We need a drum trolley for garages and farm workshops that keep one drum of grease or oil with a pump on its lid. Today they drag the drum about or roll it on its edge. One person should be able to load it, wheel it to the job, park it and pump from it there. The drums are 280 to 380 mm across, 380 to 600 mm tall and up to 60 kg full. Their rims are up to 10 mm thick and stand at least 20 mm above the lid. Changing from one drum size to another should take nothing beyond ordinary spanners.

Getting the heaviest drum moving should take no more than 150 N at the grip, and the grip should sit 800 to 1,050 mm above the floor. It has to pass a 500 mm gap between racks and weigh no more than 6 kg empty, because people lift it into vans. Parked, it must stand by itself, loaded or empty, and not wander off during pumping. Floor joints mustn't bounce the drum out, so hold its rim down against 200 N. Give the gun and the hose somewhere to hang, up to 5 kg each, with a drum on board. Floors are level concrete, oily and often damp.

We expect to sell 3,000 a year, and I want the build cost under 60 euros. A small steel fabricator will make it for us. There is no budget for dedicated press tools or moulds, so plan around that.

The designer's answer:

## What the drum and the user load

Distances run forward or back from the front face of the frame's cross bar.

- Drum: 60 kg is 589 N. About half, 300 N, can rest on the front support.
- Grip: I size for the full 150 N.
- Rim: 200 N upward.
- Gun and hose: 5 kg each, doubled for jolts, so 100 N per hook.
- Drum leaning back at 35°: 589 × sin 35° = 338 N. Two rear stops, each pushing at about 43° to that force, share it: 338 / (2 × 0.73) = 230 N each. I use 250 N.
- A knock on the front foot at floor level: 500 N, assumed.

## Where the wheels go under a 380 mm drum

| Question | Option | Verdict |
| --- | --- | --- |
| Rolling | Four castors | Cost more than two plain wheels, and need brakes just the same |
| | Sack truck, wheels behind the drum | With 125 mm wheels the load is 190 + 62 = 252 mm ahead of the axle: 589 × 252 / 875 = 170 N. Too much |
| | **Two wheels beside the drum's rear, one front foot** | Load 163 mm ahead: 110 N |
| Support | 380 mm square of 3 mm plate | 3.4 kg, and small drums stand loose |
| | **Small deck with a sliding front support** | 1.75 kg with guide, slide, foot and seat |
| Front setting | Pin in holes 20 mm apart | Leaves up to 20 mm of slack |
| | **Screw clamp** | Holds anywhere |
| Holding down | Strap round the drum | At a friction of 0.1 on an oily wall, 200 N needs 2,000 N of contact force |
| | **Hook over the rim** | Bears on the rim directly |

The axle sits 46 mm behind the cross bar's face. Further forward is easier to tilt, but the empty trolley would then fall back.

## Three points that fit every drum

Two hexagon posts stand behind the drum and the foot stands in front. Each post is the nut of an M6 carriage bolt in a deck slot and moves 20 mm. With the posts out, the drum's back lies about 72 mm (380 drum) to 105 mm (280 drum) behind the cross bar's face.

The foot is welded to an 18 mm square slide inside a 22 × 1.5 mm guide. Its rear face travels from 175 to 343 mm ahead of the cross bar's face, a stroke of 168 mm, and 65 mm of slide stays inside at full reach. An M8 screw clamps the slide. Its tip runs in a milled groove whose ends are the travel stops. A 4 mm seat brings the slide's top level with the deck, so the drum stands flat.

When the trolley tilts, the foot lifts and the slide and guide carry the drum's front as a cantilever. For the 380 drum, 300 N × 307 mm = 92 N m at the cross bar. The guide's 741 mm³ gives 124 MPa.

## A hook that follows the rim

A square collar slides on the handle and carries a claw. A star knob's M8 stud clamps it. At 2 N m the stud presses with 2 / (0.2 × 0.008) = 1,250 N. Two contacts at a friction of 0.1 hold 250 N.

The claw's lip is 53 mm and the collar's face 108 mm behind the cross bar's face, so every rim falls between them. The lip lifts to 742 mm above the deck.

## One tube from socket to grip

A single 25 × 1.5 mm tube is both handle and rail for the hook. At the socket's mouth, 150 N × 816 mm = 122 N m on 614 mm³ gives 199 MPa. The weakest section is the lock-screw hole inside the socket. About 420 mm³ remains there, and if all 126 N m reaches it the stress is 300 MPa. S235 would yield, so the tube is S355.

The socket is bored 50 mm deep. The lock screw passes the tube's rear wall and presses its front wall into the bore. The handle must come out, because the hook goes on from below.

Folded deck walls, 37 mm high, tie the socket to the cross bar. The bar is 40 × 10 mm. Under the guide's notch 16 mm of depth remains: 320 N per wheel × 197 mm = 63 N m on 427 mm³ is 148 MPa, with no help counted from deck or guide.

## Made without press tools

A €12,000 press tool would add €4 to each of the first 3,000 trolleys, on a €60 target. The deck is therefore cut and folded, and the other made pieces come from stock plate, bar and tube.

| Piece | Material | Process and what it asks |
| --- | --- | --- |
| Deck | S235, 2 mm | Laser, press brake; inside radius equal to thickness |
| Cross bar, axle lugs | S235, 10 mm | Laser; one plate for both |
| Foot | S235, 8 mm | Laser, one bend |
| Claw, rim seat | S235, 4 mm | Laser; claw bent, seat's ramp ground |
| Socket | S355 tube, 32 × 5 | Sawn, bored, drilled |
| Guide, collar | S355 tube, 22 × 1.5 and 30 × 2 | Sawn, drilled; collar's ramp ground |
| Slide | S235, 18 mm square | Sawn, groove milled |
| Stub axles | S235 bar | Turned; weld kept off the journal |
| Side stops | S235 hexagon, 14 mm | Sawn, turned, tapped |
| Handle | S355 tube, 25 × 1.5 | Mandrel bent at 70 mm radius |
| Hangers | S235 rod, 12 mm | Bent twice; one shape for both sides |

All of these are zinc plated and passivated yellow against the damp, after welding where they are welded.

Bought: plain-bore wheels with solid tyres, shims, circlips, NBR grip, star knob, weld nuts, a jam nut, screws and carriage bolts.

## Plate first, then fit the plastics

1. Weld the frame: cross bar, lugs, stub axles, guide, socket, deck and nuts.
2. Weld foot and seat to the slide, both hangers to the handle, claw and nut to the collar.
3. Plate the four weldments and the side stops.
4. Push in the slide and run the clamp screw into its groove.
5. Fit carriage bolts and side stops, then shims, wheels and circlips.
6. Slide the hook onto the handle from below; fit knob and grip.
7. Stand the handle in its socket; tighten lock screw and jam nut.

## Check against the brief

None of the changes called for below is in the model yet, and all of them hold up its release.

| Target | Verdict |
| --- | --- |
| Drums 280–380 across, 380–600 tall | Met; the 280 needs the foot near its inner end |
| Rim 10 thick, 20 above lid | Met; about 9 mm to spare at the lip on the 380 drum, and the lip reaches 15 mm down |
| 60 kg | Met for a steady load by the sums above. Doubled for jolts, the guide's 248 MPa stays below the 355 of its steel, but the cross bar alone would see 296 MPa against 235, so its strength together with the deck has to be worked out, or the bar made deeper; welds to be proof loaded |
| One person loads it | Missed; there is no ramp, so the drum is tipped and walked onto a deck 83 mm up. A slip drops 60 kg on a foot, so a loose ramp must hook onto the deck, with the wheels braked; its slope and its way past the front foot, which stands 39 mm above the deck, have to be worked out, and it costs extra |
| 150 N at the grip | Met: about 112 N with the trolley's own weight, 114 N with gun and hose on their hangers, while a shoe keeps the wheels from rolling back |
| Grip 800–1,050 | Met: 938 to its centre |
| 500 gap | Met: 449 over the axles |
| 6 kg | Met: 5.45 kg (cross bar 1.0, handle 0.9, slide 0.7, deck 0.55, wheels 0.5, hangers 0.4, rest 1.4) |
| Stands loaded or empty | Loaded: met while nothing tugs at it (see the weak spots), also with gun and hose on a small drum that runs low (below). Empty: to be tested; an estimated 0.46 N m rights it with the support in |
| Doesn't wander | Missed on oil: the foot carries about 280 N under a full drum, and its friction is the only brake; at 0.1 that is 28 N, less than a tug on the hose. Under a 280 drum of 10 kg with its pump, and 211 mm from axle to foot, it carries only 98 × 80 / 211 = 37 N, so the foot needs NBR pads and both wheels a brake, whose form has to be worked out; the hold of pads and tyres on oil is to be tested |
| Rim held at 200 N | 250 N calculated; friction to be tested |
| Gun and hose, 5 kg each | Met: the hangers are 12 mm rod, and 100 N × 170 mm on 170 mm³ is 100 MPa. Hung beside and behind the handle, 49 N × 78 mm + 49 N × 100 mm = 8.7 N m would tip the trolley back once a 280 drum, about 80 mm ahead of the axle, weighs less than about 11 kg with its pump; empty, about 0.6 kg would do it. Both hangers therefore reach forward beside the drum and slope down to an upturned end, where the load hangs 20 mm ahead of the axle and helps to hold the foot down. One load alone hangs 155 mm to the side, inside the line from wheel to foot, which is 179 mm out there |
| Ordinary spanners | 13 mm: met. 14 mm: to be tested, as the middle of a post that is fully out is only 11 mm from the deck's wall |
| Oily, damp floors | Zinc serves against the damp, the NBR grip against oil. The tyres are listed only as rubber, and common grades swell in mineral oil, so an oil-resistant tread must be specified; to be tested |
| €60 at 3,000 a year | Not costed; the fabricator has to quote it before release, with the changes called for here. No press tools, stock sections and plain wheels serve it |

Weak spots, of which I accept the last two:

- One front foot costs side stability. A tug of 589 × 89 / 683 = 77 N at the rim of the tallest full drum starts to tip it. A pull on the hose can do that, so the foot must carry its pads wide apart; their spacing and the slide's twist in its guide have to be worked out. Rearward it is worse: a 280 drum 600 mm tall, down to 10 kg with its pump, tips at about 98 × 80 / 683 = 11 N. Pads in front can't help there, so a prop behind the axle must be designed too. Pads, brakes, prop and any deepening of the cross bar must together keep within the 0.55 kg that is left.
- The socket grounds at 46.7° of tilt. A wide, low, half-empty drum may reach that before it balances, so it is held below balance.
- A support clamped while drooping in its play leans a 600 mm drum forward by up to 4.5 mm, which uses half the claw's margin.

design.py (build123d, millimetres) builds the pieces and their assembly, and ends with product, the parts list, where each made piece names the folder of its shop programs. Its other words: bodies: what moves as one, the first standing still; joins: how the copies of a body hold; joints: a tree, each at 0 in the pose drawn; after: joints that move first; holds_by: the pair that keeps a setting, or hand, or load; stops: copies that meet at the end of a range; rolls: how it runs on the floor; order: each copy with the way it comes from, and how far; show: about six seconds of the product at work; along: threaded on before the wire is fixed; carries: the load of its use; yearly: how many are made in a year; spec: the ratings, loads, sizes and flows of such a product; turn: leaves its place by turning.

FILE: design.py
"""Two-wheeled trolley for a grease or oil drum of up to 60 kg, 260 to 400 across and 350 to 680 tall. The arm points to the front, -y."""

from math import acos, atan2, cos, degrees, hypot, radians, sin, sqrt, tan

from build123d import *


# Wheels
WHEEL_D, WHEEL_W = 125, 30
RIM_D, RIM_WALL, RIBS, RIB_T = 98, 2.5, 8, 3
HUB_D, HUB_L, HUB_BORE = 28, 44, 12.2
SHOULDER_R, GROOVES, GROOVE_PITCH, GROOVE_D = 6, 4, 5, 1.6
SHIM_D, SHIM_BORE, SHIM_T = 18, 12.1, 1  # DIN 988

# Stub axles
AXLE_Y = 46  # set back behind the centre of mass, so that the empty trolley stands wherever its support is set
JOURNAL_D, END_PLAY, AXLE_CHAMFER = 12, 0.8, 0.5
SHANK_D, SHANK_L, SHANK_OUT = 16, 24, 10  # out: beyond the lug
CLIP_GROOVE_D, CLIP_GROOVE_W, CLIP_LAND = 11.5, 1.1, 2.5  # for a DIN 471 circlip 12 x 1
JOURNAL_L = HUB_L + 2 * SHIM_T + END_PLAY  # shoulder to groove
AXLE_END = JOURNAL_L + CLIP_GROOVE_W + CLIP_LAND

# Deck and cross bar
DECK_W, BAR_H, CORNER_R = 336, 40, 5
SHEET, BAR_T, WELD_GAP = 2, 10, 0.1  # the sheet is bent at a radius of its thickness
LUG_D, LUG_X = 37, 164  # x of the outer face
DECK_Z = (WHEEL_D + LUG_D) / 2  # underside
WALL_H, WALL_ANGLE = 37, 38
WALL_FOOT = Vector(164, 15)  # outer end of the line where the floor turns up
WALL_WAY = Vector(-cos(radians(WALL_ANGLE)), sin(radians(WALL_ANGLE)))
WALL_OUT = WALL_WAY.rotate(Axis.Z, -90)
WALL_TOE = 1.8  # the wall runs on past its bend to meet the socket
WALL_HOLE_D, WALL_HOLE_AT, WALL_HOLE_Z = 9, 154, 20
SOCKET_GAP = 4  # between floor and socket

# Threads on tubes are DIN 929 weld nuts, M8
THREAD, PITCH, TIP_CHAMFER = 8, 1.25, 0.6
NUT_AF, NUT_H, NUT_PILOT_D, NUT_PILOT_H, NUT_HOLE = 14, 6.5, 10.4, 0.9, 10.5
HEX_AF, HEX_H, CLAMP_SCREW_L = 13, 5.3, 16  # ISO 4017
JAM_NUT_H = 4  # ISO 4035

# Side stops; they and the foot hold the drum at three places, with its back 70 to 105 behind the cross bar's face, under the claw
STOP_AF, STOP_H, STOP_CHAMFER = 14, 27, 1.2
BOLT_D, BOLT_PITCH, BOLT_L, BOLT_HEAD_D, BOLT_HEAD_H, NECK_L = 6, 1, 16, 16, 3.5, 4  # DIN 603; its square neck runs in the slot
STOP_THREAD_L, STOP_DRILL_D, STOP_DRILL_L, RELIEF_D, RELIEF_L = 16, 5, 19, 9, 3.5  # the relief clears the bolt's neck
STOP_AT, STOP_ANGLE, STOP_RANGE, STOP_SLOT = Vector(132, 26.5), 20, [-2, 18], 6.5
STOP_WAY = Vector(-cos(radians(STOP_ANGLE)), -sin(radians(STOP_ANGLE)))

# Adjustable support
PLAY = 0.5  # on each side, of the slide in its guide and of the handle in the hook's sleeve
GUIDE, GUIDE_WALL, GUIDE_R, GUIDE_OUT, CLAMP_AT = 22, 1.5, 2.5, 128, 15
GUIDE_Z = DECK_Z - GUIDE / 2
SLIDE, SLIDE_R, SLIDE_OUT = 18, 1, 65
SLIDE_L, SLIDE_RANGE = 280, [-18, 150]  # 65 of it stay in the guide
TRACK_W, TRACK_DEPTH = 10, 3  # the clamp screw's tip runs in this groove and stops the slide; three turns free it
TRACK_L = SLIDE_RANGE[1] - SLIDE_RANGE[0] + THREAD
TRACK_AT = SLIDE_OUT + CLAMP_AT + sum(SLIDE_RANGE) / 2
FOOT_W, FOOT_T, FOOT_R, FOOT_H, FOOT_END_R = 28, 8, 10, 122, 13.5
TOE_L, TOE_RISE = 32, 25  # the straight past the heel, and its slope
FOOT_Y = -GUIDE_OUT - SLIDE_OUT  # rear face of the upright
SEAT_W, SEAT_L = 12, 40  # packs the slide up to the deck's level, so that the drum stands flat
SEAT_Z = GUIDE_Z + SLIDE / 2
SEAT_H = DECK_Z + SHEET - SEAT_Z
RAMP_ANGLE, RAMP_LAND = 15, 0.4  # lead-ins for the drum's rims, on seat and sleeve

# Handle; a leg of bent stock is (length from corner to corner, slope)
HANDLE_D, HANDLE_R, HANDLE_Y = 25, 70, 123
HANDLE_WALL = 1.5
HANDLE_RISE, HANDLE_REACH = 866, 185
HANDLE_LEGS = [(HANDLE_RISE, 90), (HANDLE_REACH, 0)]
SOCKET, SOCKET_R, SOCKET_TOP = 32, 6, 122
SOCKET_WALL, SOCKET_L = 5, 52  # it ends above the axle, and clears the floor up to 45 degrees of tilt
BORE_D, BORE_L = 25.3, 50  # the handle stands on the ledge that the bore leaves
LOCK_AT, LOCK_HOLE, LOCK_L = 25, 9, 40  # above the handle's end; from the rear, in line with the pull on the grip
SOCKET_Z, HANDLE_Z = SOCKET_TOP - SOCKET_L, SOCKET_TOP - BORE_L
BORE_PLAY = (BORE_D - HANDLE_D) / 2  # the lock screw takes it up
GUIDE_L = GUIDE_OUT + HANDLE_Y - SOCKET / 2  # a spine under the deck, up to the socket
WALL_L = (SOCKET / 2 + WELD_GAP - WALL_FOOT.X) / WALL_WAY.X  # the bends end at the socket
ROD_D, ROD_R, ROD_CHAMFER = 12, 18, 1
HANGER_Z, HANGER_LEGS = 850, [(25, 0), (175, -30), (40, 60)]  # level above the claw, then down to a seat 170 from the handle
HANGER_TURN = 122  # from the rear, to each side; it puts the seat beside the drum and 20 ahead of the axle
GRIP_D, GRIP_L, GRIP_BAND_D, GRIP_BAND_L, GRIP_END = 28, 108, 30, 7, 3
GRIP_FLUTES, GRIP_FLUTE_D = 18, 1
GRIP_BORE, GRIP_LEAD = 23, 1.5  # as sold; it is stretched over the tube

# Drum hook
SLEEVE, SLEEVE_R, SLEEVE_L, KNOB_AT = 30, 4, 31, 20
SLEEVE_WALL = (SLEEVE - HANDLE_D) / 2 - PLAY
CLAW_W, LIP_W, CLAW_T, CLAW_DROP = 36, 18, 4, 19
CLAW_REACH = 74  # from the sleeve's axis; long enough for the widest drum on the side stops, with a rim of up to 12
FORK_R, FORK_BACK = 13.5, 7  # the claw's seat on the sleeve, clear of the handle
KNOB_D, KNOB_H, KNOB_HUB_D, KNOB_HUB_H, KNOB_LOBES = 45, 24, 14, 13, 6
STUD_L, ANCHOR_D, ANCHOR_L = 25, 9, 15

UP = (Align.CENTER, Align.CENTER, Align.MIN)
DOWN = (Align.CENTER, Align.CENTER, Align.MAX)


def fold(thick):
    """Section of a square bend in sheet that starts at the origin and turns up."""
    with BuildSketch() as section:
        with Locations((0, 2 * thick)):
            Circle(2 * thick)
            Circle(thick, mode=Mode.SUBTRACT)
        Rectangle(2 * thick, 2 * thick, align=Align.MIN, mode=Mode.INTERSECT)
    return section.sketch


def bent(legs, radius, d, wall=0):
    """Rod or tube, bent in the YZ plane from the origin."""
    corners = [Vector()]
    for length, slope in legs:
        corners.append(corners[-1] + Vector(0, length, 0).rotate(Axis.X, slope))
    with BuildPart() as stock:
        with BuildLine() as path:
            FilletPolyline(*corners, radius=radius)
        with BuildSketch(Plane(origin=corners[0], z_dir=corners[1])):
            Circle(d / 2)
            if wall:
                Circle(d / 2 - wall, mode=Mode.SUBTRACT)
        sweep(path=path.wire())
    return stock.part


def square_tube(size, wall, radius, length, nut_at):
    """Square tube along z, with the hole for a weld nut in its +y wall."""
    with BuildPart() as tube:
        with BuildSketch():
            RectangleRounded(size, size, radius)
            offset(amount=-wall, mode=Mode.SUBTRACT)
        extrude(amount=length)
        with Locations(Location((0, 0, nut_at), (-90, 0, 0))):
            Cylinder(NUT_HOLE / 2, size, align=UP, mode=Mode.SUBTRACT)
    return tube.part


def ramp(thick):
    """The wedge that a lead-in takes off a wall: from its land at the origin, along x and up to the wall's face."""
    with BuildSketch() as wedge:
        Polygon((0, RAMP_LAND), ((thick - RAMP_LAND) / tan(radians(RAMP_ANGLE)), thick), (0, thick), align=None)
    return wedge.sketch


def deck_floor():
    """The right half of the deck's floor, up to the wall's bend."""
    apex = WALL_FOOT + WALL_WAY * WALL_L
    notch_y = HANDLE_Y - SOCKET / 2 - SOCKET_GAP
    neck = BOLT_D - sqrt(STOP_SLOT**2 - BOLT_D**2)  # what the bolt's square neck adds to a round-ended slot
    with BuildSketch() as floor:
        Polygon((0, BAR_T), (DECK_W / 2, BAR_T), WALL_FOOT, apex, (apex.X, notch_y), (0, notch_y), align=None)
        with Locations(STOP_AT + STOP_WAY * sum(STOP_RANGE) / 2):
            SlotCenterToCenter(STOP_RANGE[1] - STOP_RANGE[0] + neck, STOP_SLOT, rotation=STOP_ANGLE, mode=Mode.SUBTRACT)
    return floor.sketch


def wall_face():
    """The flat of a slanting wall above its bend; x runs toward the socket, y is the height."""
    low, end = 2 * SHEET, WALL_L + WALL_TOE
    with BuildSketch() as wall:
        Polygon((0, low), (WALL_L, low), (end, low + WALL_TOE), (end, WALL_H), (0, WALL_H), align=None)
        fillet(wall.vertices().group_by(Axis.X)[0].sort_by(Axis.Y)[-1], CORNER_R)
        with Locations((WALL_HOLE_AT, WALL_HOLE_Z)):
            Circle(WALL_HOLE_D / 2, mode=Mode.SUBTRACT)
    return wall.sketch


def make_deck():
    with BuildPart() as deck:
        extrude(deck_floor(), amount=SHEET)
        with BuildSketch(Plane(WALL_FOOT, x_dir=WALL_OUT, z_dir=-WALL_WAY)):
            add(fold(SHEET))
        extrude(amount=-WALL_L)
        with BuildSketch(Plane(WALL_FOOT + WALL_OUT * SHEET, x_dir=WALL_WAY, z_dir=WALL_OUT)):
            add(wall_face())
        extrude(amount=SHEET)
        mirror(about=Plane.YZ)
    return deck.part


def make_cross_bar():
    with BuildPart() as bar:
        with BuildSketch() as outline:
            Rectangle(DECK_W, BAR_H, align=(Align.CENTER, Align.MAX))
            fillet(outline.vertices().group_by(Axis.Y)[0], CORNER_R)
            Rectangle(GUIDE + 2 * WELD_GAP, SHEET + GUIDE, align=(Align.CENTER, Align.MAX), mode=Mode.SUBTRACT)
        extrude(amount=BAR_T)
    return bar.part


def make_axle_lug():
    with BuildPart() as lug:
        with BuildSketch():
            Circle(LUG_D / 2)
            Rectangle(LUG_D, AXLE_Y - BAR_T, align=(Align.CENTER, Align.MAX))
            Circle(SHANK_D / 2 + WELD_GAP, mode=Mode.SUBTRACT)
        extrude(amount=BAR_T)
    return lug.part


def make_stub_axle():
    with BuildPart() as axle:
        Cylinder(SHANK_D / 2, SHANK_L, align=DOWN)
        Cylinder(JOURNAL_D / 2, AXLE_END, align=UP)
        chamfer(axle.edges().sort_by(Axis.Z)[-1], AXLE_CHAMFER)
        with BuildSketch(Plane.XY.offset(JOURNAL_L)):
            Circle(SHANK_D / 2)
            Circle(CLIP_GROOVE_D / 2, mode=Mode.SUBTRACT)
        extrude(amount=CLIP_GROOVE_W, mode=Mode.SUBTRACT)
    return axle.part


def make_socket():
    with BuildPart() as socket:
        add(square_tube(SOCKET, SOCKET_WALL, SOCKET_R, SOCKET_L, SOCKET_L - BORE_L + LOCK_AT))
        with Locations((0, 0, SOCKET_L)):
            Hole(BORE_D / 2, BORE_L)
    return socket.part


def make_guide():
    return square_tube(GUIDE, GUIDE_WALL, GUIDE_R, GUIDE_L, CLAMP_AT)


def make_slide():
    with BuildPart() as slide:
        with BuildSketch():
            RectangleRounded(SLIDE, SLIDE, SLIDE_R)
        extrude(amount=SLIDE_L)
        with BuildSketch(Plane.XZ.offset(-SLIDE / 2)):
            with Locations((0, TRACK_AT)):
                SlotOverall(TRACK_L, TRACK_W, rotation=90)
        extrude(amount=TRACK_DEPTH, mode=Mode.SUBTRACT)
    return slide.part


def make_foot():
    with BuildPart() as foot:
        with BuildSketch(Plane.YZ):
            with BuildLine():
                upright = Line((0, FOOT_H), (0, FOOT_R + FOOT_T))
                heel = JernArc(upright @ 1, upright % 1, FOOT_R + FOOT_T, 90 + TOE_RISE)
                PolarLine(heel @ 1, TOE_L, TOE_RISE)
                offset(amount=FOOT_T, side=Side.LEFT, kind=Kind.INTERSECTION)
            make_face()
        extrude(amount=FOOT_W / 2, both=True)
        corners = foot.edges().filter_by(lambda edge: abs(edge.length - FOOT_T) < 0.01)
        fillet(corners, FOOT_END_R)
    return foot.part


def make_rim_seat():
    with BuildPart() as seat:
        Box(SEAT_L, SEAT_W, SEAT_H, align=(Align.MIN, Align.CENTER, Align.MIN))
        extrude(Plane.XZ * ramp(SEAT_H), amount=SEAT_W, both=True, mode=Mode.SUBTRACT)
    return seat.part


def make_side_stop():
    with BuildPart() as stop:
        with BuildSketch():
            RegularPolygon(STOP_AF / 2, 6, major_radius=False)
        extrude(amount=STOP_H)
        with BuildSketch(Plane.XZ):  # crown
            with Locations((STOP_AF / 2, STOP_H)):
                Polygon((0, 0), (STOP_CHAMFER, -STOP_CHAMFER), (STOP_CHAMFER, 0), align=None)
        revolve(axis=Axis.Z, mode=Mode.SUBTRACT)
        Cylinder(RELIEF_D / 2, RELIEF_L, align=UP, mode=Mode.SUBTRACT)
        Cylinder(BOLT_D / 2, STOP_THREAD_L, align=UP, mode=Mode.SUBTRACT)
        Cylinder(STOP_DRILL_D / 2, STOP_DRILL_L, align=UP, mode=Mode.SUBTRACT)
    return stop.part


def make_handle():
    with BuildPart() as handle:
        add(bent(HANDLE_LEGS, HANDLE_R, HANDLE_D, HANDLE_WALL))
        with Locations(Location((0, 0, LOCK_AT), (-90, 0, 0))):  # the lock screw passes this wall and presses on the other
            Cylinder(LOCK_HOLE / 2, HANDLE_D, align=UP, mode=Mode.SUBTRACT)
    return handle.part


def make_hanger():
    with BuildPart() as hanger:
        add(bent(HANGER_LEGS, ROD_R, ROD_D))
        chamfer(hanger.faces().filter_by(GeomType.PLANE).edges(), ROD_CHAMFER)
    return hanger.part


def make_sleeve():
    with BuildPart() as sleeve:
        add(square_tube(SLEEVE, SLEEVE_WALL, SLEEVE_R, SLEEVE_L, KNOB_AT))
        front_wall = Plane((0, SLEEVE_WALL - SLEEVE / 2, 0), x_dir=(0, 0, 1), z_dir=(1, 0, 0))
        extrude(front_wall * ramp(SLEEVE_WALL), amount=SLEEVE, both=True, mode=Mode.SUBTRACT)
    return sleeve.part


def claw_fork():
    """The claw's top, widening from its bend back to the handle."""
    reach = CLAW_REACH - 2 * CLAW_T
    root, end = SLEEVE / 2 - reach, FORK_BACK - reach
    with BuildSketch() as fork:
        Polygon((0, 0), (0, end), (CLAW_W / 2, end), (CLAW_W / 2, root), (LIP_W / 2, 0), align=None)
        mirror(about=Plane.YZ)
        with Locations((0, -reach)):
            Circle(FORK_R, mode=Mode.SUBTRACT)
    return fork.sketch


def make_claw():
    with BuildPart() as claw:
        with BuildSketch(Plane.YZ):
            add(fold(CLAW_T))
            with Locations((CLAW_T, 2 * CLAW_T)):
                Rectangle(CLAW_T, CLAW_DROP - 2 * CLAW_T, align=Align.MIN)
        extrude(amount=LIP_W / 2, both=True)
        fillet(claw.edges().filter_by(Axis.Y).group_by(Axis.Z)[-1], CORNER_R)
        extrude(claw_fork(), amount=CLAW_T)
    return claw.part


# Bought parts
def make_wheel_centre():
    with BuildPart() as centre:
        Cylinder(RIM_D / 2, WHEEL_W)
        Cylinder(RIM_D / 2 - RIM_WALL, WHEEL_W, mode=Mode.SUBTRACT)
        Cylinder(RIM_D / 2, RIM_WALL)
        with PolarLocations(0, RIBS, start_angle=180 / RIBS):
            Box(RIM_D / 2 - RIM_WALL / 2, RIB_T, WHEEL_W - 2 * RIM_WALL, align=(Align.MIN, Align.CENTER, Align.CENTER))
        Cylinder(HUB_D / 2, HUB_L)
        Hole(HUB_BORE / 2)
    return centre.part


def make_tyre():
    with BuildPart() as tyre:
        with BuildSketch(Plane.XZ) as section:
            with Locations((RIM_D / 2, 0)):
                Rectangle((WHEEL_D - RIM_D) / 2, WHEEL_W, align=(Align.MIN, Align.CENTER))
            fillet(section.vertices().group_by(Axis.X)[-1], SHOULDER_R)
            with Locations((WHEEL_D / 2, 0)), GridLocations(0, GROOVE_PITCH, 1, GROOVES):
                Circle(GROOVE_D / 2, mode=Mode.SUBTRACT)
        revolve(axis=Axis.Z)
    return tyre.part


def make_grip():
    with BuildPart() as grip:
        with BuildSketch():
            Circle(GRIP_D / 2)
            with PolarLocations(GRIP_D / 2, GRIP_FLUTES, start_angle=180 / GRIP_FLUTES):
                Circle(GRIP_FLUTE_D / 2, mode=Mode.SUBTRACT)
        extrude(amount=GRIP_L)
        with Locations((0, 0, 0), (0, 0, GRIP_L - GRIP_BAND_L)):
            Cylinder(GRIP_BAND_D / 2, GRIP_BAND_L, align=UP)
        fillet(grip.edges().sort_by(Axis.Z)[-1], GRIP_END)
        fillet(grip.edges().filter_by(GeomType.CIRCLE).group_by(SortBy.RADIUS)[-1].sort_by(Axis.Z)[:3], 0.8)
        Cylinder(GRIP_BORE / 2, GRIP_L - GRIP_END, align=UP, mode=Mode.SUBTRACT)
        Cone(GRIP_BORE / 2 + GRIP_LEAD, GRIP_BORE / 2, 2 * GRIP_LEAD, align=UP, mode=Mode.SUBTRACT)
    return grip.part


def make_knob():
    with BuildPart() as knob:
        with BuildSketch(Plane.XY.offset(KNOB_HUB_H)) as star:
            Circle(KNOB_D / 2)
            with PolarLocations(KNOB_D * 0.62, KNOB_LOBES, start_angle=180 / KNOB_LOBES):
                Circle(KNOB_D * 0.23, mode=Mode.SUBTRACT)
            fillet(star.vertices(), 2)
        extrude(amount=KNOB_H - KNOB_HUB_H)
        fillet(knob.faces().filter_by(Plane.XY).edges(), 1.5)
        Cylinder(KNOB_HUB_D / 2, KNOB_HUB_H, align=UP)
        Cylinder(ANCHOR_D / 2, ANCHOR_L, align=UP, mode=Mode.SUBTRACT)
    return knob.part


def make_knob_stud():
    with BuildPart() as stud:
        Cylinder(ANCHOR_D / 2, ANCHOR_L, align=UP)
        Cylinder(THREAD / 2, STUD_L, align=DOWN)
        chamfer(stud.edges().sort_by(Axis.Z)[0], TIP_CHAMFER)
    return stud.part


def make_weld_nut():
    with BuildPart() as nut:
        with BuildSketch():
            RegularPolygon(NUT_AF / 2, 6, major_radius=False, rotation=30)
        extrude(amount=NUT_H)
        Cylinder(NUT_PILOT_D / 2, NUT_PILOT_H, align=DOWN)
        Hole(THREAD / 2)
    return nut.part


def make_jam_nut():
    with BuildPart() as nut:
        with BuildSketch():
            RegularPolygon(HEX_AF / 2, 6, major_radius=False)
        extrude(amount=JAM_NUT_H)
        Hole(THREAD / 2)
    return nut.part


def make_hex_screw(length):
    with BuildPart() as screw:
        with BuildSketch():
            RegularPolygon(HEX_AF / 2, 6, major_radius=False)
        extrude(amount=HEX_H)
        Cone(HEX_AF / 2 + HEX_H, HEX_AF / 2, HEX_H, align=UP, mode=Mode.INTERSECT)
        Cylinder(THREAD / 2, length, align=DOWN)
        chamfer(screw.edges().sort_by(Axis.Z)[0], TIP_CHAMFER)
    return screw.part


def make_carriage_bolt():
    dome = (BOLT_HEAD_D**2 / 4 + BOLT_HEAD_H**2) / (2 * BOLT_HEAD_H)
    with BuildPart() as bolt:
        with Locations((0, 0, BOLT_HEAD_H - dome)):
            Sphere(dome)
        split(bisect_by=Plane.XY, keep=Keep.TOP)
        Box(BOLT_D, BOLT_D, NECK_L, align=DOWN)
        Cylinder(BOLT_D / 2, BOLT_L, align=DOWN)
        chamfer(bolt.edges().sort_by(Axis.Z)[0], TIP_CHAMFER)
    return bolt.part


def make_shim():
    with BuildPart() as shim:
        Cylinder(SHIM_D / 2, SHIM_T, align=UP)
        Hole(SHIM_BORE / 2)
    return shim.part


def make_circlip():
    with BuildPart() as clip:
        with BuildSketch():
            with Locations((0, 0.4)):
                Circle(7.2)
            with Locations((-3.3, -7.1), (3.3, -7.1)):
                Circle(1.8)
                Circle(0.85, mode=Mode.SUBTRACT)
            Circle(CLIP_GROOVE_D / 2, mode=Mode.SUBTRACT)
            Rectangle(3.3, JOURNAL_D, align=(Align.CENTER, Align.MAX), mode=Mode.SUBTRACT)
        extrude(amount=1)
    return clip.part


# Places; each clamp is drawn tight, with its play taken up
REARWARD, RIGHTWARD = Rot(-90, 0, 0), Rot(0, 90, 0)
ARM = REARWARD * Rot(0, 0, -90)
AXLES = [Location((side * (LUG_X + SHANK_OUT), AXLE_Y, WHEEL_D / 2), (0, side * 90, 0)) for side in (-1, 1)]
WHEELS = [axle * Pos(0, 0, JOURNAL_L / 2) for axle in AXLES]
STOPS = [Location((side * STOP_AT.X, STOP_AT.Y, DECK_Z), (0, 0, side * STOP_ANGLE)) for side in (-1, 1)]
CLAMP = Pos(0, CLAMP_AT - GUIDE_OUT, GUIDE_Z) * RIGHTWARD
LOCK = Pos(0, HANDLE_Y, HANDLE_Z + LOCK_AT) * REARWARD
HANDLE = Pos(0, HANDLE_Y - BORE_PLAY, 0)
HANGERS = [HANDLE * Location((0, 0, HANGER_Z), (0, 0, -side * HANGER_TURN)) * Pos(0, HANDLE_D / 2, 0) for side in (-1, 1)]
HOOK = HANDLE * Pos(0, PLAY, SOCKET_TOP)
KNOB = HOOK * Pos(0, 0, KNOB_AT) * REARWARD

LOCK_TIP = sqrt((HANDLE_D / 2 - HANDLE_WALL) ** 2 - (THREAD / 2 - TIP_CHAMFER) ** 2) + BORE_PLAY  # the tip's rim meets the tube's inside

if __name__ == "__main__":
    axle, centre, tyre, circlip, nut = make_stub_axle(), make_wheel_centre(), make_tyre(), make_circlip(), make_weld_nut()
    shim, lug, stop, bolt, hanger = make_shim(), make_axle_lug(), make_side_stop(), make_carriage_bolt(), make_hanger()
    knob_place = KNOB * Pos(0, 0, HANDLE_D / 2 - PLAY + STUD_L)
    assembly = Compound(children=[
        Pos(0, 0, DECK_Z) * make_deck(),  # Deck-1
        Location((0, BAR_T, DECK_Z + SHEET), (90, 0, 0)) * make_cross_bar(),  # Cross bar-1
        *[place * Pos(0, 0, -SHANK_OUT - BAR_T) * lug for place in AXLES],  # Axle lug
        Pos(0, HANDLE_Y, SOCKET_Z) * make_socket(),  # Socket-1
        Pos(0, -GUIDE_OUT, GUIDE_Z) * ARM * make_guide(),  # Guide-1
        *[place * axle for place in AXLES],  # Stub axle
        CLAMP * Pos(0, 0, GUIDE / 2) * nut,  # Weld nut-1
        LOCK * Pos(0, 0, SOCKET / 2) * nut,  # Weld nut-2
        KNOB * Pos(0, 0, SLEEVE / 2) * nut,  # Weld nut-3
        *[place * centre for place in WHEELS],  # Wheel centre
        *[place * tyre for place in WHEELS],  # Tyre
        *[place * Pos(0, 0, z) * shim for z in (END_PLAY / 4, JOURNAL_L - SHIM_T - END_PLAY / 4) for place in AXLES],  # Shim
        *[place * Pos(0, 0, JOURNAL_L) * circlip for place in AXLES],  # Circlip
        *[place * Pos(0, 0, SHEET) * stop for place in STOPS],  # Side stop
        *[place * Rot(180, 0, 0) * bolt for place in STOPS],  # Stop screw
        Pos(-PLAY, FOOT_Y, GUIDE_Z) * ARM * make_slide(),  # Slide-1
        Pos(-PLAY, FOOT_Y - FOOT_T, 0) * make_foot(),  # Foot-1
        Location((-PLAY, FOOT_Y + SEAT_L, SEAT_Z), (0, 0, -90)) * make_rim_seat(),  # Rim seat-1
        CLAMP * Pos(0, 0, SLIDE / 2 - PLAY - TRACK_DEPTH + CLAMP_SCREW_L) * make_hex_screw(CLAMP_SCREW_L),  # Clamp screw-1
        HANDLE * Pos(0, 0, HANDLE_Z) * make_handle(),  # Handle-1
        LOCK * Pos(0, 0, LOCK_L - LOCK_TIP) * make_hex_screw(LOCK_L),  # Lock screw-1
        LOCK * Pos(0, 0, SOCKET / 2 + NUT_H) * make_jam_nut(),  # Jam nut-1
        *[place * hanger for place in HANGERS],  # Hanger
        HANDLE * Pos(0, HANDLE_REACH + GRIP_END - GRIP_L, HANDLE_Z + HANDLE_RISE) * REARWARD * make_grip(),  # Grip-1
        HOOK * make_sleeve(),  # Sleeve-1
        HOOK * Location((0, 2 * CLAW_T - CLAW_REACH, SLEEVE_L + CLAW_T), (180, 0, 0)) * make_claw(),  # Claw-1
        knob_place * make_knob(),  # Star knob-1
        knob_place * make_knob_stud(),  # Knob stud-1
    ])

ZINC = "#d8b66e zinc"  # plated and passivated yellow
STEEL, TUBE_STEEL = "mild steel S235", "structural steel S355"
WHEEL = "solid wheel 125 x 30, bore 12.2, plain bearing, grooved rubber tread, 90 kg"
STAR_KNOB = f"star knob {KNOB_D}, six lobes, M8x{STUD_L} stud"
HOOK_LIFT = HANGER_Z - ROD_D / 2 - SOCKET_TOP - SLEEVE_L - CLAW_T
HEEL = HANDLE_Y + SOCKET / 2 - AXLE_Y, WHEEL_D / 2 - SOCKET_Z  # the socket's lower rear edge: how far behind the axle, and how far below it, negative since it lies above
TILT = degrees(atan2(*HEEL) - acos(WHEEL_D / 2 / hypot(*HEEL)))
SIDES = [(1, -1, "left"), (2, 1, "right")]


def clamp_joint(name, on, place, thread_in, pitch=PITCH):
    """A screw, from tight until the length that it has in its thread is out."""
    return {"name": name, "type": "screw", "on": on, "moves": name, "at": list(place.position), "axis": list(Plane(place).z_dir),
            "pitch": pitch, "range": [0, 360 * thread_in / pitch], "comes_out": True}


product = {
    "name": "Drum trolley",
    "yearly": 3000,
    "pieces": {
        **{name: {"folder": name.lower().replace(" ", "_"), "material": STEEL, "finish": ZINC}
           for name in ("Deck", "Cross bar", "Axle lug", "Stub axle", "Slide", "Foot", "Rim seat", "Side stop", "Hanger", "Claw")},
        **{name: {"folder": name.lower(), "material": TUBE_STEEL, "finish": ZINC} for name in ("Socket", "Guide", "Handle", "Sleeve")},
        "Grip": {"bought": f"push-on handle grip for {HANDLE_D} mm tube, {GRIP_L} long, closed end", "material": "rubber NBR", "finish": "#34363e rubber", "grams": 28},
        "Wheel centre": {"bought": WHEEL, "material": "PP", "finish": "black plastic", "grams": 75},
        "Tyre": {"bought": WHEEL, "material": "rubber", "finish": "#4c4f5a rubber", "grams": 175},
        "Star knob": {"bought": STAR_KNOB, "material": "PA6-GF30", "finish": "black plastic", "grams": 16},
        "Knob stud": {"bought": STAR_KNOB, "material": "zinc steel", "finish": "zinc steel", "grams": 14,
                      "threads": [{"male": True, "d": THREAD, "pitch": PITCH, "from": [0, 0, 0], "to": [0, 0, -STUD_L]}]},
        "Weld nut": {"bought": "hexagon weld nut DIN 929 M8, unplated", "material": "steel", "finish": ZINC, "grams": 6,
                     "threads": [{"male": False, "d": THREAD, "pitch": PITCH, "from": [0, 0, -NUT_PILOT_H], "to": [0, 0, NUT_H]}]},
        "Shim": {"bought": "shim ring 12 x 18 x 1, steel, DIN 988", "material": "steel", "finish": ZINC, "grams": 1.1},
        "Circlip": {"bought": "shaft circlip DIN 471 12 x 1, groove 11.5 x 1.1", "material": "spring steel", "finish": "zinc steel", "grams": 0.5},
        "Clamp screw": {"bought": f"ISO4017 M8x{CLAMP_SCREW_L}", "finish": ZINC},
        "Lock screw": {"bought": f"ISO4017 M8x{LOCK_L}", "finish": ZINC},
        "Jam nut": {"bought": "ISO4035 M8", "finish": ZINC},
        "Stop screw": {"bought": f"carriage bolt M{BOLT_D} x {BOLT_L}, DIN 603, class 4.6, zinc plated", "material": "zinc steel", "finish": ZINC, "grams": 6.2,
                       "threads": [{"male": True, "d": BOLT_D, "pitch": BOLT_PITCH, "from": [0, 0, -BOLT_L], "to": [0, 0, -NECK_L - BOLT_PITCH]}]},
    },
    "bodies": {
        "shim": ["Shim-1"],
        "frame": ["Deck-1", "Cross bar-1", "Axle lug-1", "Axle lug-2", "Stub axle-1", "Stub axle-2", "Circlip-1", "Circlip-2", "Guide-1", "Socket-1",
                  "Weld nut-1", "Weld nut-2", "Handle-1", "Lock screw-1", "Jam nut-1", "Hanger-1", "Hanger-2", "Grip-1", *[f"Shim-{n}" for n in (2, 3, 4)]],
        **{f"{side} wheel": [f"Wheel centre-{n}", f"Tyre-{n}"] for n, _, side in SIDES},
        **{f"{side} bolt": [f"Stop screw-{n}"] for n, _, side in SIDES},
        **{f"{side} stop": [f"Side stop-{n}"] for n, _, side in SIDES},
        "support": ["Slide-1", "Foot-1", "Rim seat-1"],
        "clamp": ["Clamp screw-1"],
        "hook": ["Sleeve-1", "Claw-1", "Weld nut-3"],
        "knob": ["Star knob-1", "Knob stud-1"],
    },
    "joins": [
        # MAG fillet welds
        *[[copy, "Deck-1", "weld"] for copy in ("Cross bar-1", "Axle lug-1", "Axle lug-2", "Guide-1", "Socket-1")],
        *[[copy, "Cross bar-1", "weld"] for copy in ("Guide-1", "Axle lug-1", "Axle lug-2")],
        ["Socket-1", "Guide-1", "weld"], ["Stub axle-1", "Axle lug-1", "weld"], ["Stub axle-2", "Axle lug-2", "weld"],
        ["Foot-1", "Slide-1", "weld"], ["Rim seat-1", "Slide-1", "weld"], ["Rim seat-1", "Foot-1", "weld"],
        ["Hanger-1", "Handle-1", "weld"], ["Hanger-2", "Handle-1", "weld"], ["Claw-1", "Sleeve-1", "weld"],
        # projection welds
        ["Weld nut-1", "Guide-1", "weld"], ["Weld nut-2", "Socket-1", "weld"], ["Weld nut-3", "Sleeve-1", "weld"],
        ["Grip-1", "Handle-1", "press"],
        ["Circlip-1", "Stub axle-1", "snap"], ["Circlip-2", "Stub axle-2", "snap"],
    ],
    "joints": [
        {"name": "tilt", "type": "hinge", "on": "shim", "moves": "frame", "at": [0, AXLE_Y, WHEEL_D / 2], "axis": [-1, 0, 0],
         "range": [0, TILT], "holds_by": "hand"},
        *[{"name": f"{side} wheel", "type": "hinge", "on": "frame", "moves": f"{side} wheel", "at": list(WHEELS[n - 1].position), "axis": [1, 0, 0]} for n, _, side in SIDES],
        *[{"name": f"{side} bolt", "type": "slide", "on": "frame", "moves": f"{side} bolt", "at": list(STOPS[n - 1].position), "axis": [way * STOP_WAY.X, STOP_WAY.Y, 0],
           "range": STOP_RANGE, "after": {f"{side} stop": 180}, "holds_by": [f"Side stop-{n}", "Deck-1"]} for n, way, side in SIDES],
        *[clamp_joint(f"{side} stop", f"{side} bolt", STOPS[n - 1], BOLT_L - SHEET - RELIEF_L, BOLT_PITCH) for n, _, side in SIDES],
        {"name": "support", "type": "slide", "on": "frame", "moves": "support", "at": [0, -GUIDE_OUT, GUIDE_Z], "axis": [0, -1, 0],
         "range": SLIDE_RANGE, "after": {"clamp": 180}, "holds_by": ["Clamp screw-1", "Slide-1"]},
        clamp_joint("clamp", "frame", CLAMP, (GUIDE - SLIDE) / 2 + PLAY + TRACK_DEPTH + NUT_H),
        {"name": "hook", "type": "turn-slide", "on": "frame", "moves": "hook", "at": list(HANDLE.position), "axis": [0, 0, 1],
         "range": {"slide": [0, HOOK_LIFT], "turn": [-180, 180]}, "after": {"knob": 360}, "holds_by": ["Knob stud-1", "Handle-1"]},
        clamp_joint("knob", "hook", KNOB, (SLEEVE - HANDLE_D) / 2 + PLAY + NUT_H),
    ],
    "stops": [
        *[{"joint": "support", "at": end, "between": ["Slide-1", "Clamp screw-1"]} for end in SLIDE_RANGE],
        *[{"joint": f"{side} bolt", "at": end, "between": [f"Stop screw-{n}", "Deck-1"]} for n, _, side in SIDES for end in STOP_RANGE],
        {"joint": "hook.slide", "at": 0, "between": ["Sleeve-1", "Socket-1"]},
        {"joint": "hook.slide", "at": HOOK_LIFT, "between": ["Claw-1", "Hanger-1"]},
    ],
    "rolls": {"along": [0, 1, 0], "wheels": [[f"{side} wheel", f"Tyre-{n}"] for n, _, side in SIDES]},
    "order": [  # frame, support, handle and hook are each welded and plated before anything is fitted to them
        {"put": ["Cross bar-1"]},
        {"put": ["Axle lug-1", "Axle lug-2"], "from": [0, 1, 0], "travel": 30},
        *[{"put": [f"Stub axle-{n}"], "from": [way, 0, 0], "travel": 30} for n, way, _ in SIDES],
        {"group": "guide", "steps": [{"put": ["Guide-1"]}, {"put": ["Weld nut-1"], "from": [1, 0, 0], "travel": 20}]},
        {"put": ["@guide"], "from": [0, 0, 1], "travel": 40},
        {"group": "socket", "steps": [{"put": ["Socket-1"]}, {"put": ["Weld nut-2"], "from": [0, 1, 0], "travel": 20}]},
        {"put": ["@socket"], "from": [0, 1, 0], "travel": 30},
        {"put": ["Deck-1"], "from": [0, 0, 1], "travel": 60},
        {"group": "support", "steps": [{"put": ["Slide-1"]}, {"put": ["Foot-1"], "from": [0, -1, 0], "travel": 70}, {"put": ["Rim seat-1"], "from": [0, 0, 1], "travel": 50}]},
        {"put": ["@support"], "from": [0, -1, 0], "travel": 230},
        {"put": ["Clamp screw-1"], "from": [1, 0, 0], "travel": 30},
        {"put": ["Stop screw-1", "Stop screw-2"], "from": [0, 0, -1], "travel": 50},
        {"put": ["Side stop-1", "Side stop-2"], "from": [0, 0, 1], "travel": 40},
        *[{"put": copies, "from": [way, 0, 0], "travel": 60} for n, way, _ in SIDES
          for copies in ([f"Shim-{n}"], [f"Wheel centre-{n}", f"Tyre-{n}"], [f"Shim-{n + 2}"], [f"Circlip-{n}"])],
        {"group": "handle", "steps": [
            {"put": ["Handle-1"]},
            {"put": ["Hanger-1"], "from": [-1, 0, 0], "travel": 20},
            {"put": ["Hanger-2"], "from": [1, 0, 0], "travel": 20},
            {"group": "hook", "steps": [{"put": ["Sleeve-1"]}, {"put": ["Weld nut-3"], "from": [0, 1, 0], "travel": 20}, {"put": ["Claw-1"], "from": [0, 0, 1], "travel": 30}]},
            {"put": ["@hook"], "from": [0, 0, -1], "travel": 100},
            {"put": ["Star knob-1", "Knob stud-1"], "from": [0, 1, 0], "travel": 30},
            {"put": ["Grip-1"], "from": [0, 1, 0], "travel": 120},
        ]},
        {"put": ["@handle"], "from": [0, 0, 1], "travel": 100},
        {"group": "lock", "steps": [{"put": ["Lock screw-1"]}, {"put": ["Jam nut-1"], "from": [0, -1, 0], "travel": 45}]},
        {"put": ["@lock"], "from": [0, 1, 0], "travel": 45},
    ],
    "show": [
        {"move": {"clamp": 180, "knob": 360, "left stop": 180, "right stop": 180}, "seconds": 0.5},
        {"move": {"support": 130, "hook.slide": 460}, "seconds": 1.3},
        {"move": {"support": 0, "hook.slide": 320, "left bolt": 10, "right bolt": 10}, "seconds": 0.8},
        {"move": {"clamp": 0, "knob": 0, "left stop": 0, "right stop": 0}, "seconds": 0.6},
        {"move": {"tilt": 21}, "seconds": 0.7},
        {"move": {"roll": 400}, "seconds": 1.6},
        {"move": {"tilt": 0}, "seconds": 0.6},
    ],
    "carries": [{"on": ["Deck-1", "Cross bar-1", "Rim seat-1"], "newtons": 600}],
    "spec": {
        "size": [450, 510, 955],
        "loads": [
            {"on": "Grip-1", "newtons": 150, "way": [0, 1, 0]},
            {"on": "Claw-1", "newtons": 250, "way": [0, 0, 1]},
            {"on": "Rim seat-1", "newtons": 300, "way": [0, 0, -1]},  # the drum's front half
            {"on": "Side stop-2", "newtons": 250, "way": [0.65, 0.76, 0]},  # the widest drum, tilted back
            {"on": "Hanger-1", "newtons": 100, "way": [0, 0, -1]},
            {"on": "Hanger-2", "newtons": 100, "way": [0, 0, -1]},
        ],
    },
}
